Job shops that rough steel and iron on mid-size machining centres need a high-feed indexable end mill of 1-1/4 inch. Their spindles and long set-ups chatter in deep cuts, so stock comes off in passes of 1 mm or less, and output has to come from fast table feed. The cutter faces, cuts full-width slots and enters solid stock on a ramp. Wall finish and square corners are left to a later tool.

The operator renews worn edges at the machine, with the cutter still in the spindle. Cuts run dry with an air blast or flooded from outside; these machines have no coolant through the spindle. We expect to sell 2,000 cutters a year. Buyers compare the cost of each cutting edge before they compare the price of the cutter.

The cutter fits the 1 inch side-lock holders that the shops own. The bore takes 60 mm of a 25.4 mm h6 shank (+0/-0.013). Two screws bear on flats in line, 23.1 to 23.5 mm across the shank. One flat is 13.1 mm long, centred 29 mm from the rear end, with 45 degree ends. The other runs 12.7 mm in from the rear end.

| Need | Target or limit |
| --- | --- |
| Steel removed, full-width slot, 1 mm deep | at least 200 cm³/min |
| Machine | 11 kW and 70 Nm continuous; feed up to 10 m/min |
| Cutting diameter, after any edge change | 31.75 ±0.1 mm |
| Ramp into solid stock | 1 degree |
| Reach beyond the holder's face | at least 40 mm |
| Overall length | at most 120 mm |
| Mass, for the tool changer | at most 0.6 kg |
| Renewing all edges | one hand tool, under 10 minutes |
| Price aim | cutter with first edges $200; each further edge $3 |

# The design

## What 200 cm³ a minute asks of an edge

Carbide in steel runs at about 150 m/min, which is 1,500 rpm at 31.75 mm. With five teeth, 1 mm deep and 1 mm a tooth, a full slot gives 31.75 × 1 × 5 × 1,500 = 238 cm³/min, at a table feed of 7.5 m/min.

The loads follow, at 2,200 N per mm² of chip:

- Cutting force on one edge: 1 × 1 mm² × 2,200 = 2,200 N.
- Axial thrust on one edge: about two thirds of that, 1,400 N.
- Side force of a full slot: 5 × 2,200 / 4 = 2,750 N, taken as 3,000 N.
- Power: 238 cm³/min × 2,200 N/mm² = 8.7 kW, or 56 Nm at 1,500 rpm.

## Choices sized at those limits

| Choice | Taken | Alternative | Why the alternative loses |
| --- | --- | --- | --- |
| Edge angle | 17° to the work | 90° shoulder | The chip is as thick as the feed. Held to 0.3 mm, it gives 71 cm³/min |
| Teeth | 5 | 4 | 190 cm³/min |
| | | 6 | With the same gullets, under 4 mm of steel is left behind the seat along the screw, which needs 5 |
| Insert | Double-sided, 4 edges | Single-sided, 2 edges | At $3 an edge it may cost only $6, against $12 |
| Body | Steel | Solid carbide | About 59 cm³ × 14.5 g = 0.86 kg |
| Clamp | One screw through the insert | Wedge | More pieces, standing where the chip curls |

## A shallow edge on a 6 mm insert

At 17° the chip is sin 17° = 0.29 of the feed, and most of the thrust goes up the spindle. A double-sided insert has to look the same from both faces, so its tip sits in the middle of its width. The outer facet therefore reaches only 0.65 mm deep, and the 1.2 mm corner radius cuts the rest. A straight edge to the full 1 mm would need about 24° and a 0.41 mm chip at every depth. I keep the thin chip and accept a thicker one on the corner: about 0.46 mm at full depth, an estimate still to be tested.

Four edges also mean square flanks, so the pocket has to make the clearance. It leans the insert 8° axially. Seating it ahead of the radial line gives about 11° behind the outer corner. Chip grooves rise to the edges and make the cut positive again.

The 8° lean alone would swing the insert's rear corner about 0.14 mm outside the front one, where it would rub. Turning the insert 2° brings that corner 0.13 mm inside.

## Holding the insert without shims

The insert lies on a floor and against two walls.

- **Floor.** The ground seat is 5.3 mm wide and 7.4 mm long on average, less the 4.2 mm hole: 25.4 mm². About 21 mm² of it lies on steel, so the cutting force of 2,200 N gives just over 100 MPa on average, and the screw's preload as much again.
- **Rear wall.** It bears on one facet, 2.0 × 1.9 mm. The thrust meets it at a slant and gives 1,400 / cos 18.5° / 3.8 = 390 MPa. That calls for hard steel.
- **Idle corners.** They stand 0.56 mm below the seat, so reliefs are cut under the front inner and rear outer corners.

An M2.5 screw tightened to 1.2 Nm gives 1.2 / (0.22 × 0.0025) = 2,200 N. The cut acts 1.4 mm beyond the seat's end, which lies 3.9 mm from the screw, so it pries with 2,200 × 1.4 / 3.9 = 790 N.

The tapped hole sits 0.15 mm off centre, toward both walls, so the screw's cone draws the insert into its corner. A 2.8 mm counterbore, 2 mm deep, lets the screw lean as it does so. Below it, 3.0 mm of thread is engaged. The head lies 0.2 mm under the insert's seat face, out of the chip's way.

## A body that stays stiff behind the teeth

The shank follows the holder, with flats 23.3 mm across. The head is 30.8 mm in diameter, about 0.5 mm inside the cutting circle on each side. The nose steel stands at least 1.2 mm behind the tips.

The gullet walls lie 9.15 mm from the axis and leave an 18.3 mm core. Along the screw, each tooth has about 5.9 mm of steel behind its seat.

The weakest section in bending is the 24.8 mm neck, 47 mm from the tips: 3,000 × 47 / 1,497 mm³ = 94 MPa. Even if the whole overhang were that thin, it would bend less than 0.03 mm.

The tooth's root matters more. A 1.5 mm hole drilled from the nose along the corner of floor and side wall rounds it. I estimate a stress swing of 530 MPa each turn there, still to be tested.

## Making 2,000 bodies and 10,000 inserts

| Piece | Count | Material | Process |
| --- | --- | --- | --- |
| Body | 1 | Wear steel 450 HB, nickel plated | Turned from hard bar, milled, shank ground |
| Insert | 5 | Tungsten carbide, TiAlN coated | Pressed, sintered, seats ground |
| Insert screw M2.5 × 8, T8, 60° head | 5 | Alloy steel, class 12.9 | Bought |

Soft bar cuts faster, but hardening afterwards would move the pockets. Hard bar needs carbide tools and slow tapping; in return, no hardening follows. The shank is ground between centres, which asks for a centre hole at each end and the neck as run-out for the wheel. It is ground to 25.384 mm, so 5 µm of nickel brings it to 25.394 mm.

The whole head is then milled in one clamping on that shank, so the five pockets share its axis. Each cutter needs a straight way in, and the gullets get a 1.5 mm root radius.

At 10,000 inserts a year plus spares, a press tool pays. Pressing along the hole asks for square flanks, no undercuts, and small lands and bevels so that the punch has no feather edge.

## Assembly and edge changes

1. Wash the body and gauge the threads.
2. Lay an insert on its floor, against both walls.
3. Grease a screw and tighten it to 1.2 Nm; the driver lies in the open gullet ahead.
4. Repeat for the other four.
5. Check the seats with a feeler, then measure diameter and run-out.

To index, turn the insert half round for its second edge, then flip it for the third and fourth.

## Check against the brief

| Target | Verdict |
| --- | --- |
| 200 cm³/min | Met by calculation, 238; edge life at that feed to be tested |
| 11 kW, 70 Nm, 10 m/min | Met by calculation: 8.7 kW, 56 Nm, 7.5 m/min |
| 31.75 ±0.1 mm | Nominal size met; spread open. ISO tolerance M allows the insert's width ±0.05 mm at best, which alone takes the ±0.1 mm on diameter. The maker must hold the width closer, or the flanks be ground; then spread over inserts and edges to be tested |
| 1° ramp | To be tested. The tool drops 25.7 × tan 1° = 0.45 mm across its tip circle; the inner facets reach 0.6 mm and the steel stands 1.2 mm back, but flank contact needs a cut |
| Reach 40 mm | Met, 48 mm |
| Length 120 mm | Met, 107.95 mm |
| Mass 0.6 kg | Met, 0.48 kg |
| Holder fit | Flats met, 23.3 mm across; ground and plated shank to be gauged |
| Edges renewed in 10 minutes | One T8 driver, five screws; time to be tested |
| Steel and iron, dry with air blast or flooded | Needs no coolant through the spindle; chip clearing in a full slot and edge life in iron to be tested |
| Price aim | Not costed; served by four edges an insert, pressed inserts, no shims and no hardening. Five inserts at $12 leave $140 for body and screws, to be checked against quotes before release |

Trade-offs I accept:

- No edge reaches the centre, so the cutter cannot plunge. In a tight helix, near a 54 mm hole, the inner corner's flank has no room to spare (estimate, to be tested).
- With no shim, a bruised seat scraps the body.
- A tight thread with a large insert can give the screw a slight set, so screws are renewed regularly. Limits for the tapped hole and the insert must still be worked out that keep the screw's lean within the thread's play.
- Seats differ between insert makers, so another maker's insert has to be measured before use.

design.py (build123d, millimetres) builds the pieces and their assembly, and ends with product, the parts list, where each made piece names the folder of its shop programs. Its other words: order: each copy with the way it comes from, and how far; show: about six seconds of the product at work; stands: false if it is held, hung or bolted down; mounted: what a wall, door or bench holds; spins: how it spins; part_of: the larger machine; yearly: how many are made in a year; spec: the ratings, loads, sizes and flows of such a product.

FILE: design.py
"""Five-tooth high-feed end mill, 1-1/4 inch, with a 1 inch side-lock shank."""

from math import cos, radians, sin, tan

from build123d import *


# Body: axis along z, rear end at z = 0
CUTTING_D, LENGTH = 31.75, 107.95  # over the inserts
SHANK_D, END_CHAMFER = 25.4, 1  # 1 inch side-lock (Weldon) shank, h6, ASME B94.19
FLAT_AT, FLAT_L, REAR_FLAT_L, FLAT_DEPTH = 29, 13.1, 12.7, 2.1  # its two flats, with 45 degree ends
NECK_D, NECK_Z, NECK_LEAD, NECK_R = 24.8, 60, 1, 2.5  # run-out for the grinding wheel
HEAD_D, HEAD_Z = 30.8, 66.5
SHOULDER_Z = HEAD_Z - (HEAD_D - NECK_D) / 2  # foot of the 45 degree shoulder
NOSE_D, NOSE_Z = 18.5, LENGTH - 1.4
CREST_D, CREST_Z = 25.6, NOSE_Z + 0.2
RIM_R, RIM_Z = 0.5, NOSE_Z - 0.2
EDGE_BREAK = 0.2  # on the rims of the gullets
DISH_D, DISH_Z = 8.5, NOSE_Z - 0.2
CENTRE_D, CENTRE_MOUTH, DRILL_POINT = 2, 3, 140  # 60 degree centre hole in the nose
CENTRE_DEPTH = 4  # and the same hole in the rear end
CONE = 60  # of the centre holes, the insert's countersinks and the screw's head

# Insert LNMU 030312 R (ISO 1832), double-sided, 4.3 over the corners: x across, y along, z along the hole
INSERT_W, INSERT_L, INSERT_T = 6, 11.6, 3.18
FACET, CORNER_R, TIP_R = 18.5, 1.2, 0.8  # in the cutter the facet enters the work at 17 degrees
SEAT_W, BEVEL_H, BEVEL_LAND = 5.3, 0.35, 0.15  # the seats are bevelled along their sides, down to a land
HOLE_MOUTH = 4.2
HOLE_D, WAIST_L, HOLE_CONE_D = 3, 0.3, 3.8  # its waist, and the cone that the screw bears on
HALF, SEAT = INSERT_W / 2, INSERT_T / 2
APEX = INSERT_L / 2 + TIP_R / cos(radians(FACET)) - TIP_R  # where two facets would meet
CORNER_GROOVE = (3.3, 0.05, 4.7, 2.15)  # chip groove: y where it leaves the seat, its depth, y and z of the land at the edge
TIP_GROOVE = (3.7, 0.25, 5.65, 1.25)
RAMP_GROOVE = (4.1, 0.1, 4.7, 1.3)
SECTIONS = [  # across a face: x, the drop from the seat, and the groove at the rear end; the front end has them in reverse
    (-HALF, BEVEL_H, CORNER_GROOVE), (BEVEL_LAND - HALF, BEVEL_H, CORNER_GROOVE), (-SEAT_W / 2, 0, CORNER_GROOVE),
    (0, 0, TIP_GROOVE),
    (SEAT_W / 2, 0, RAMP_GROOVE), (HALF - BEVEL_LAND, BEVEL_H, RAMP_GROOVE), (HALF, BEVEL_H, RAMP_GROOVE),
]

# Insert screw M2.5 x 8, six-lobe socket T8 (ISO 10664)
SCREW_D, SCREW_PITCH, SCREW_L = 2.5, 0.45, 8
SCREW_HEAD_D, SCREW_HEAD_R = 3.6, 0.15
LOBE_OUT, LOBE_IN, LOBE_R, LOBE_TIP_R = 2.4, 1.75, 0.45, 0.2
SCREW_RIM, SOCKET_DEPTH = 0.7, 1.1

# Teeth, each in a frame at its insert's centre: x outward, y toward the shank, z the way it cuts
TEETH, FIRST_TOOTH = 5, 48
INSERT_AT = (12.45, 1.85, LENGTH - 5.9)
AXIAL_TILT, BACK_TAPER = 8, 2  # the back taper keeps the insert's rear corner off the wall of the cut
GULLET_WALL, GULLET_FLOOR, GULLET_STRAIGHT, GULLET_H = -3.3, 1.1, 6.8, 14
SWEEP_R, SWEEP, ROOT_R = 14, 65, 1.5
POCKET_R, FLOOR_R = 1.75, 0.2
WALL_END, WALL_RELIEF = 3.2, 0.3  # the side wall falls away before the spare corner
UNDERCUT_D, UNDERCUT_END = 1.5, (-2.6, 1.2, -1.3)  # a hole drilled from the nose rounds the tooth's root along the side wall
RELIEF_W = 2  # of the reliefs that free the idle edges
REAR_RELIEF = (4.2, -1.65), (5, -1.65)  # y and z of its two centres
REAR_RELIEF_X = 0  # the centre of its round floor
SLOT_FROM, SLOT_TO = (10.2, -0.2), (16.5, 0.6)  # the front relief, placed from the body's axis like INSERT_AT
SLOT_Z, CORNER_Z = NOSE_Z - 0.6, NOSE_Z - 2  # its floor, and the deeper end under the raised corner
DRAW, DRAW_WAY = 0.15, 135 - FACET / 2  # the tapped hole lies off centre, so the screw draws the insert to both walls
COUNTERBORE_D, COUNTERBORE_L = 2.8, 2  # leaves the screw free to lean
EXIT_D = 3.2  # countersink where the tapped hole comes out in the next gullet
OPEN = 7  # how far the cuts run out from the insert's centre


def cone_height(large, small, angle=CONE):
    return (large - small) / 2 / tan(radians(angle / 2))


def facet_y(x):
    """The outer facet at the insert's rear end, and the pocket wall that bears on it."""
    return APEX - x * tan(radians(FACET))


TOOTH_ANGLES = [FIRST_TOOTH + 360 / TEETH * i for i in range(TEETH)]
GULLETS = [Rot(0, 0, angle) * Pos(INSERT_AT) * Rot(AXIAL_TILT - 90, 0, 0) for angle in TOOTH_ANGLES]
POCKETS = [place * Rot(0, 0, BACK_TAPER) for place in GULLETS]
TAPPED_AT = (DRAW * cos(radians(DRAW_WAY)), DRAW * sin(radians(DRAW_WAY)))
EXIT_AT = Axis(GULLETS[0].inverse() * POCKETS[1] * Pos(TAPPED_AT)).intersect(Plane.YZ.offset(GULLET_WALL))  # of the tooth ahead


def make_gullet():
    with BuildPart() as gullet:
        with BuildSketch(Plane.XY.offset(GULLET_FLOOR)):
            with BuildLine():
                wall = Line((GULLET_WALL, -OPEN), (GULLET_WALL, GULLET_STRAIGHT))
                run_out = JernArc(wall @ 1, wall % 1, SWEEP_R, -SWEEP)
                Polyline(run_out @ 1, (OPEN, (run_out @ 1).Y), (OPEN, -OPEN), wall @ 0)
            make_face()
        extrude(amount=GULLET_H)
        floor = gullet.faces().sort_by(Axis.Z)[0]
        fillet(floor.edges().sort_by(Axis.X)[0], ROOT_R)
    return gullet.part


def make_pocket_outline():
    corner = -HALF - WALL_RELIEF
    with BuildSketch() as outline:
        Polygon((-HALF, -OPEN), (OPEN, -OPEN), (OPEN, facet_y(OPEN)), (corner, facet_y(corner)), (-HALF, WALL_END), align=None)
        fillet(outline.vertices().sort_by(Axis.Y)[-1], POCKET_R)
    return outline.sketch


def make_pocket():
    outline = Pos(0, 0, -SEAT) * make_pocket_outline()
    with BuildPart() as pocket:
        extrude(outline, amount=2 * INSERT_T)
        fillet(pocket.edges().group_by(Axis.Z)[0], FLOOR_R)
        with BuildSketch(), Locations(TAPPED_AT):
            Circle(COUNTERBORE_D / 2)
        extrude(amount=-SEAT - COUNTERBORE_L)
        with BuildSketch(), Locations(TAPPED_AT):
            Circle(SCREW_D / 2)  # M2.5, tapped through the tooth
        extrude(amount=-SCREW_L - INSERT_T)
    return pocket.part


def make_side_cuts():
    """The pocket's rear relief and undercut, and the countersink in the gullet's wall."""
    with BuildPart() as cuts:
        with BuildSketch(Plane.YZ.offset(REAR_RELIEF_X)) as slot:
            SlotArc(Edge.make_line(*REAR_RELIEF), RELIEF_W)
        extrude(amount=OPEN)
        middle = Plane((REAR_RELIEF_X, *REAR_RELIEF[0]))
        revolve(split(slot.sketch, middle, mode=Mode.PRIVATE).faces(), Axis(middle.origin, middle.y_dir), -180)
        with BuildSketch(Plane(UNDERCUT_END, z_dir=(0, -1, 0))):
            Circle(UNDERCUT_D / 2)
        extrude(amount=OPEN)
        with Locations(Pos(EXIT_AT) * Rot(0, 90, 0)):
            Cone(0, EXIT_D, EXIT_D)  # 90 degrees, its middle in the wall's face
    return cuts.part


def make_body():
    cone, pilot = cone_height(CENTRE_MOUTH, CENTRE_D), CENTRE_DEPTH - cone_height(CENTRE_D, 0, DRILL_POINT)
    gullet, pocket, side_cuts = make_gullet(), make_pocket(), make_side_cuts()
    with BuildPart() as body:
        with BuildSketch(Plane.XZ) as profile:
            Polygon(
                (0, CENTRE_DEPTH), (CENTRE_D / 2, pilot), (CENTRE_D / 2, cone), (CENTRE_MOUTH / 2, 0),
                (SHANK_D / 2 - END_CHAMFER, 0), (SHANK_D / 2, END_CHAMFER), (SHANK_D / 2, NECK_Z),
                (NECK_D / 2, NECK_Z + NECK_LEAD), (NECK_D / 2, SHOULDER_Z), (HEAD_D / 2, HEAD_Z),
                (HEAD_D / 2, RIM_Z), (CREST_D / 2, CREST_Z), (NOSE_D / 2, NOSE_Z), (DISH_D / 2, NOSE_Z), (CENTRE_MOUTH / 2, DISH_Z),
                (CENTRE_D / 2, DISH_Z - cone), (CENTRE_D / 2, DISH_Z - pilot), (0, DISH_Z - CENTRE_DEPTH),
                align=None)
            fillet(profile.vertices().group_by(Axis.X)[-1].sort_by(Axis.Y)[-1], RIM_R)
            fillet(profile.vertices().sort_by_distance((NECK_D / 2, SHOULDER_Z))[0], NECK_R)
        revolve(axis=Axis.Z)
        with BuildSketch(Plane.YZ):
            for middle, length in ((FLAT_AT, FLAT_L), (0, 2 * REAR_FLAT_L)):
                with Locations((SHANK_D / 2, middle)):
                    Trapezoid(length + 4 * FLAT_DEPTH, 2 * FLAT_DEPTH, 45, rotation=90)
        extrude(amount=SHANK_D, both=True, mode=Mode.SUBTRACT)
        blank, gullets = body.part, [place * gullet for place in GULLETS]
        add(gullets, mode=Mode.SUBTRACT)
        fillet(new_edges(blank, *gullets, combined=body.part), EDGE_BREAK)
        with Locations(*POCKETS):
            add(pocket, mode=Mode.SUBTRACT)
        with Locations(*GULLETS):
            add(side_cuts, mode=Mode.SUBTRACT)
        with BuildSketch(Plane.XY.offset(SLOT_Z)), PolarLocations(0, TEETH, FIRST_TOOTH):
            SlotArc(Edge.make_line(SLOT_FROM, SLOT_TO), RELIEF_W)
        extrude(amount=LENGTH - SLOT_Z, mode=Mode.SUBTRACT)
        with BuildSketch(Plane.XY.offset(CORNER_Z)), PolarLocations(0, TEETH, FIRST_TOOTH), Locations(SLOT_FROM):
            Circle(RELIEF_W / 2)
        extrude(amount=SLOT_Z - CORNER_Z, mode=Mode.SUBTRACT)
    return body.part


def make_outline():
    """The insert's flanks: two sides, and a blunt vee at each end."""
    y = facet_y(HALF)
    with BuildSketch() as outline:
        Polygon((HALF, -y), (HALF, y), (0, APEX), (-HALF, y), (-HALF, -y), (0, -APEX), align=None)
        fillet(outline.vertices().group_by(Axis.X)[1], TIP_R)
        fillet(outline.vertices().filter_by(lambda corner: abs(corner.X) > HALF / 2), CORNER_R)
    return outline.sketch


def make_insert(stock=0):
    """stock: what the seats carry before they are ground."""
    with BuildPart() as face:  # the room over one face: a flat seat with bevelled sides, and a chip groove up to each end edge
        for (x, drop, rear), (_, _, front) in zip(SECTIONS, SECTIONS[::-1]):
            seat = SEAT + stock - drop
            with BuildSketch(Plane.YZ.offset(x)):
                with BuildLine():
                    for end, (start, depth, land, edge) in ((1, rear), (-1, front)):
                        ThreePointArc((end * start, seat), (end * (start + land) / 2, (seat + edge) / 2 - depth), (end * land, edge))
                        Polyline((end * land, edge), (end * OPEN, edge), (end * OPEN, INSERT_T))
                    Line((rear[0], seat), (-front[0], seat))
                    Line((OPEN, INSERT_T), (-OPEN, INSERT_T))
                make_face()
        loft(ruled=True)
        with BuildSketch(Plane.XZ):  # and half of the hole
            Polygon((0, 0), (HOLE_D / 2, 0), (HOLE_D / 2, WAIST_L / 2), (HOLE_CONE_D / 2, WAIST_L / 2 + cone_height(HOLE_CONE_D, HOLE_D)),
                    (HOLE_MOUTH / 2, SEAT), (HOLE_MOUTH / 2, INSERT_T), (0, INSERT_T), align=None)
        revolve(axis=Axis.Z)
    outline = make_outline()
    with BuildPart() as insert:
        extrude(outline, amount=1.5 * SEAT, both=True)
        with Locations(Rot(0, 0, 0), Rot(0, 180, 0)):
            add(face.part, mode=Mode.SUBTRACT)
    return insert.part


def make_insert_screw():
    neck = -SCREW_RIM - cone_height(SCREW_HEAD_D, SCREW_D)
    with BuildPart() as screw:
        with BuildSketch(Plane.XZ):
            Polygon((0, 0), (0, -SCREW_L), (SCREW_D / 2, -SCREW_L), (SCREW_D / 2, neck),
                    (SCREW_HEAD_D / 2, -SCREW_RIM), (SCREW_HEAD_D / 2, 0), align=None)
        revolve(axis=Axis.Z)
        fillet(screw.edges().sort_by(Axis.Z)[-1], SCREW_HEAD_R)
        with BuildSketch() as socket:
            Circle(LOBE_OUT / 2)
            with PolarLocations(LOBE_IN / 2 + LOBE_R, 6):
                Circle(LOBE_R, mode=Mode.SUBTRACT)
            fillet(socket.vertices(), LOBE_TIP_R)
        extrude(amount=-SOCKET_DEPTH, mode=Mode.SUBTRACT)
    return screw.part


LYING = Pos(0, 0, CUTTING_D / 2) * Rot(90, 0, 0)  # nose toward -y, flats up
INSERTS = [LYING * place for place in POCKETS]
HEAD_TOP = Vector(0, 0, WAIST_L / 2 + cone_height(SCREW_HEAD_D, HOLE_D) + SCREW_RIM)
THREAD_MIDDLE = Vector(*TAPPED_AT, (HEAD_TOP.Z - SCREW_L - SEAT - COUNTERBORE_L) / 2)
SEATED = Location(Plane(HEAD_TOP, z_dir=HEAD_TOP - THREAD_MIDDLE))  # its cone bears all round, and it leans within the thread's play
IN_CUT = (INSERTS[0] * Pos(HALF / 2, -facet_y(HALF / 2), SEAT)).position  # the middle of a working edge

if __name__ == "__main__":
    body, insert, screw = make_body(), make_insert(), make_insert_screw()
    assembly = Compound(children=[
        LYING * body,  # Body-1
        *[place * insert for place in INSERTS],  # Insert
        *[place * SEATED * screw for place in INSERTS],  # Insert screw
    ])

product = {
    "name": "High-feed indexable end mill, 1-1/4 inch, five teeth",
    "yearly": 2000,
    "pieces": {
        "Body": {"folder": "body", "material": "wear steel 450 HB", "finish": "satin silver"},  # nickel plate, bright on the shank and matt on the head
        "Insert": {"folder": "insert", "material": "tungsten carbide", "finish": "#5e6172 pvd"},  # TiAlN
        "Insert screw": {"bought": "insert screw M2.5 x 8, 60 degree head, six-lobe T8, class 12.9",
                         "material": "alloy steel 42CrMo4", "finish": "blackened steel", "grams": 0.3,
                         "threads": [{"male": True, "d": SCREW_D, "pitch": SCREW_PITCH, "from": [0, 0, -2], "to": [0, 0, -SCREW_L]}]},
    },
    "spins": {"axis": [0, -1, 0], "at": LYING.position},
    "order": [{"put": ["Body-1"]},
              *({"put": [f"{piece}-{i}"], "from": Plane(place).z_dir, "travel": 20}
                for i, place in enumerate(INSERTS, 1) for piece in ("Insert", "Insert screw"))],
    "show": [{"move": {"spin": 720}, "seconds": 6, "steady": True}],
    "stands": False,
    "mounted": ["Body-1"],
    "part_of": "CNC milling machine",
    "spec": {
        "size": [CUTTING_D, LENGTH, CUTTING_D],  # across the circle that the five edges sweep
        "grams": 480,
        "mates": [["Body-1", "Weldon 25.4 shank"]],  # the 1 inch size
        "loads": [  # in steel, 1 mm deep at 1 mm a tooth: cutting force and thrust on one edge, side force of a full slot
            {"on": "Insert-1", "newtons": 2200, "way": -Plane(INSERTS[0]).z_dir, "at": IN_CUT},
            {"on": "Insert-1", "newtons": 1400, "way": [0, 1, 0], "at": IN_CUT},
            {"on": "Body-1", "newtons": 3000, "way": [1, 0, 0], "at": (LYING * Pos(0, 0, NOSE_Z)).position},
        ],
    },
}
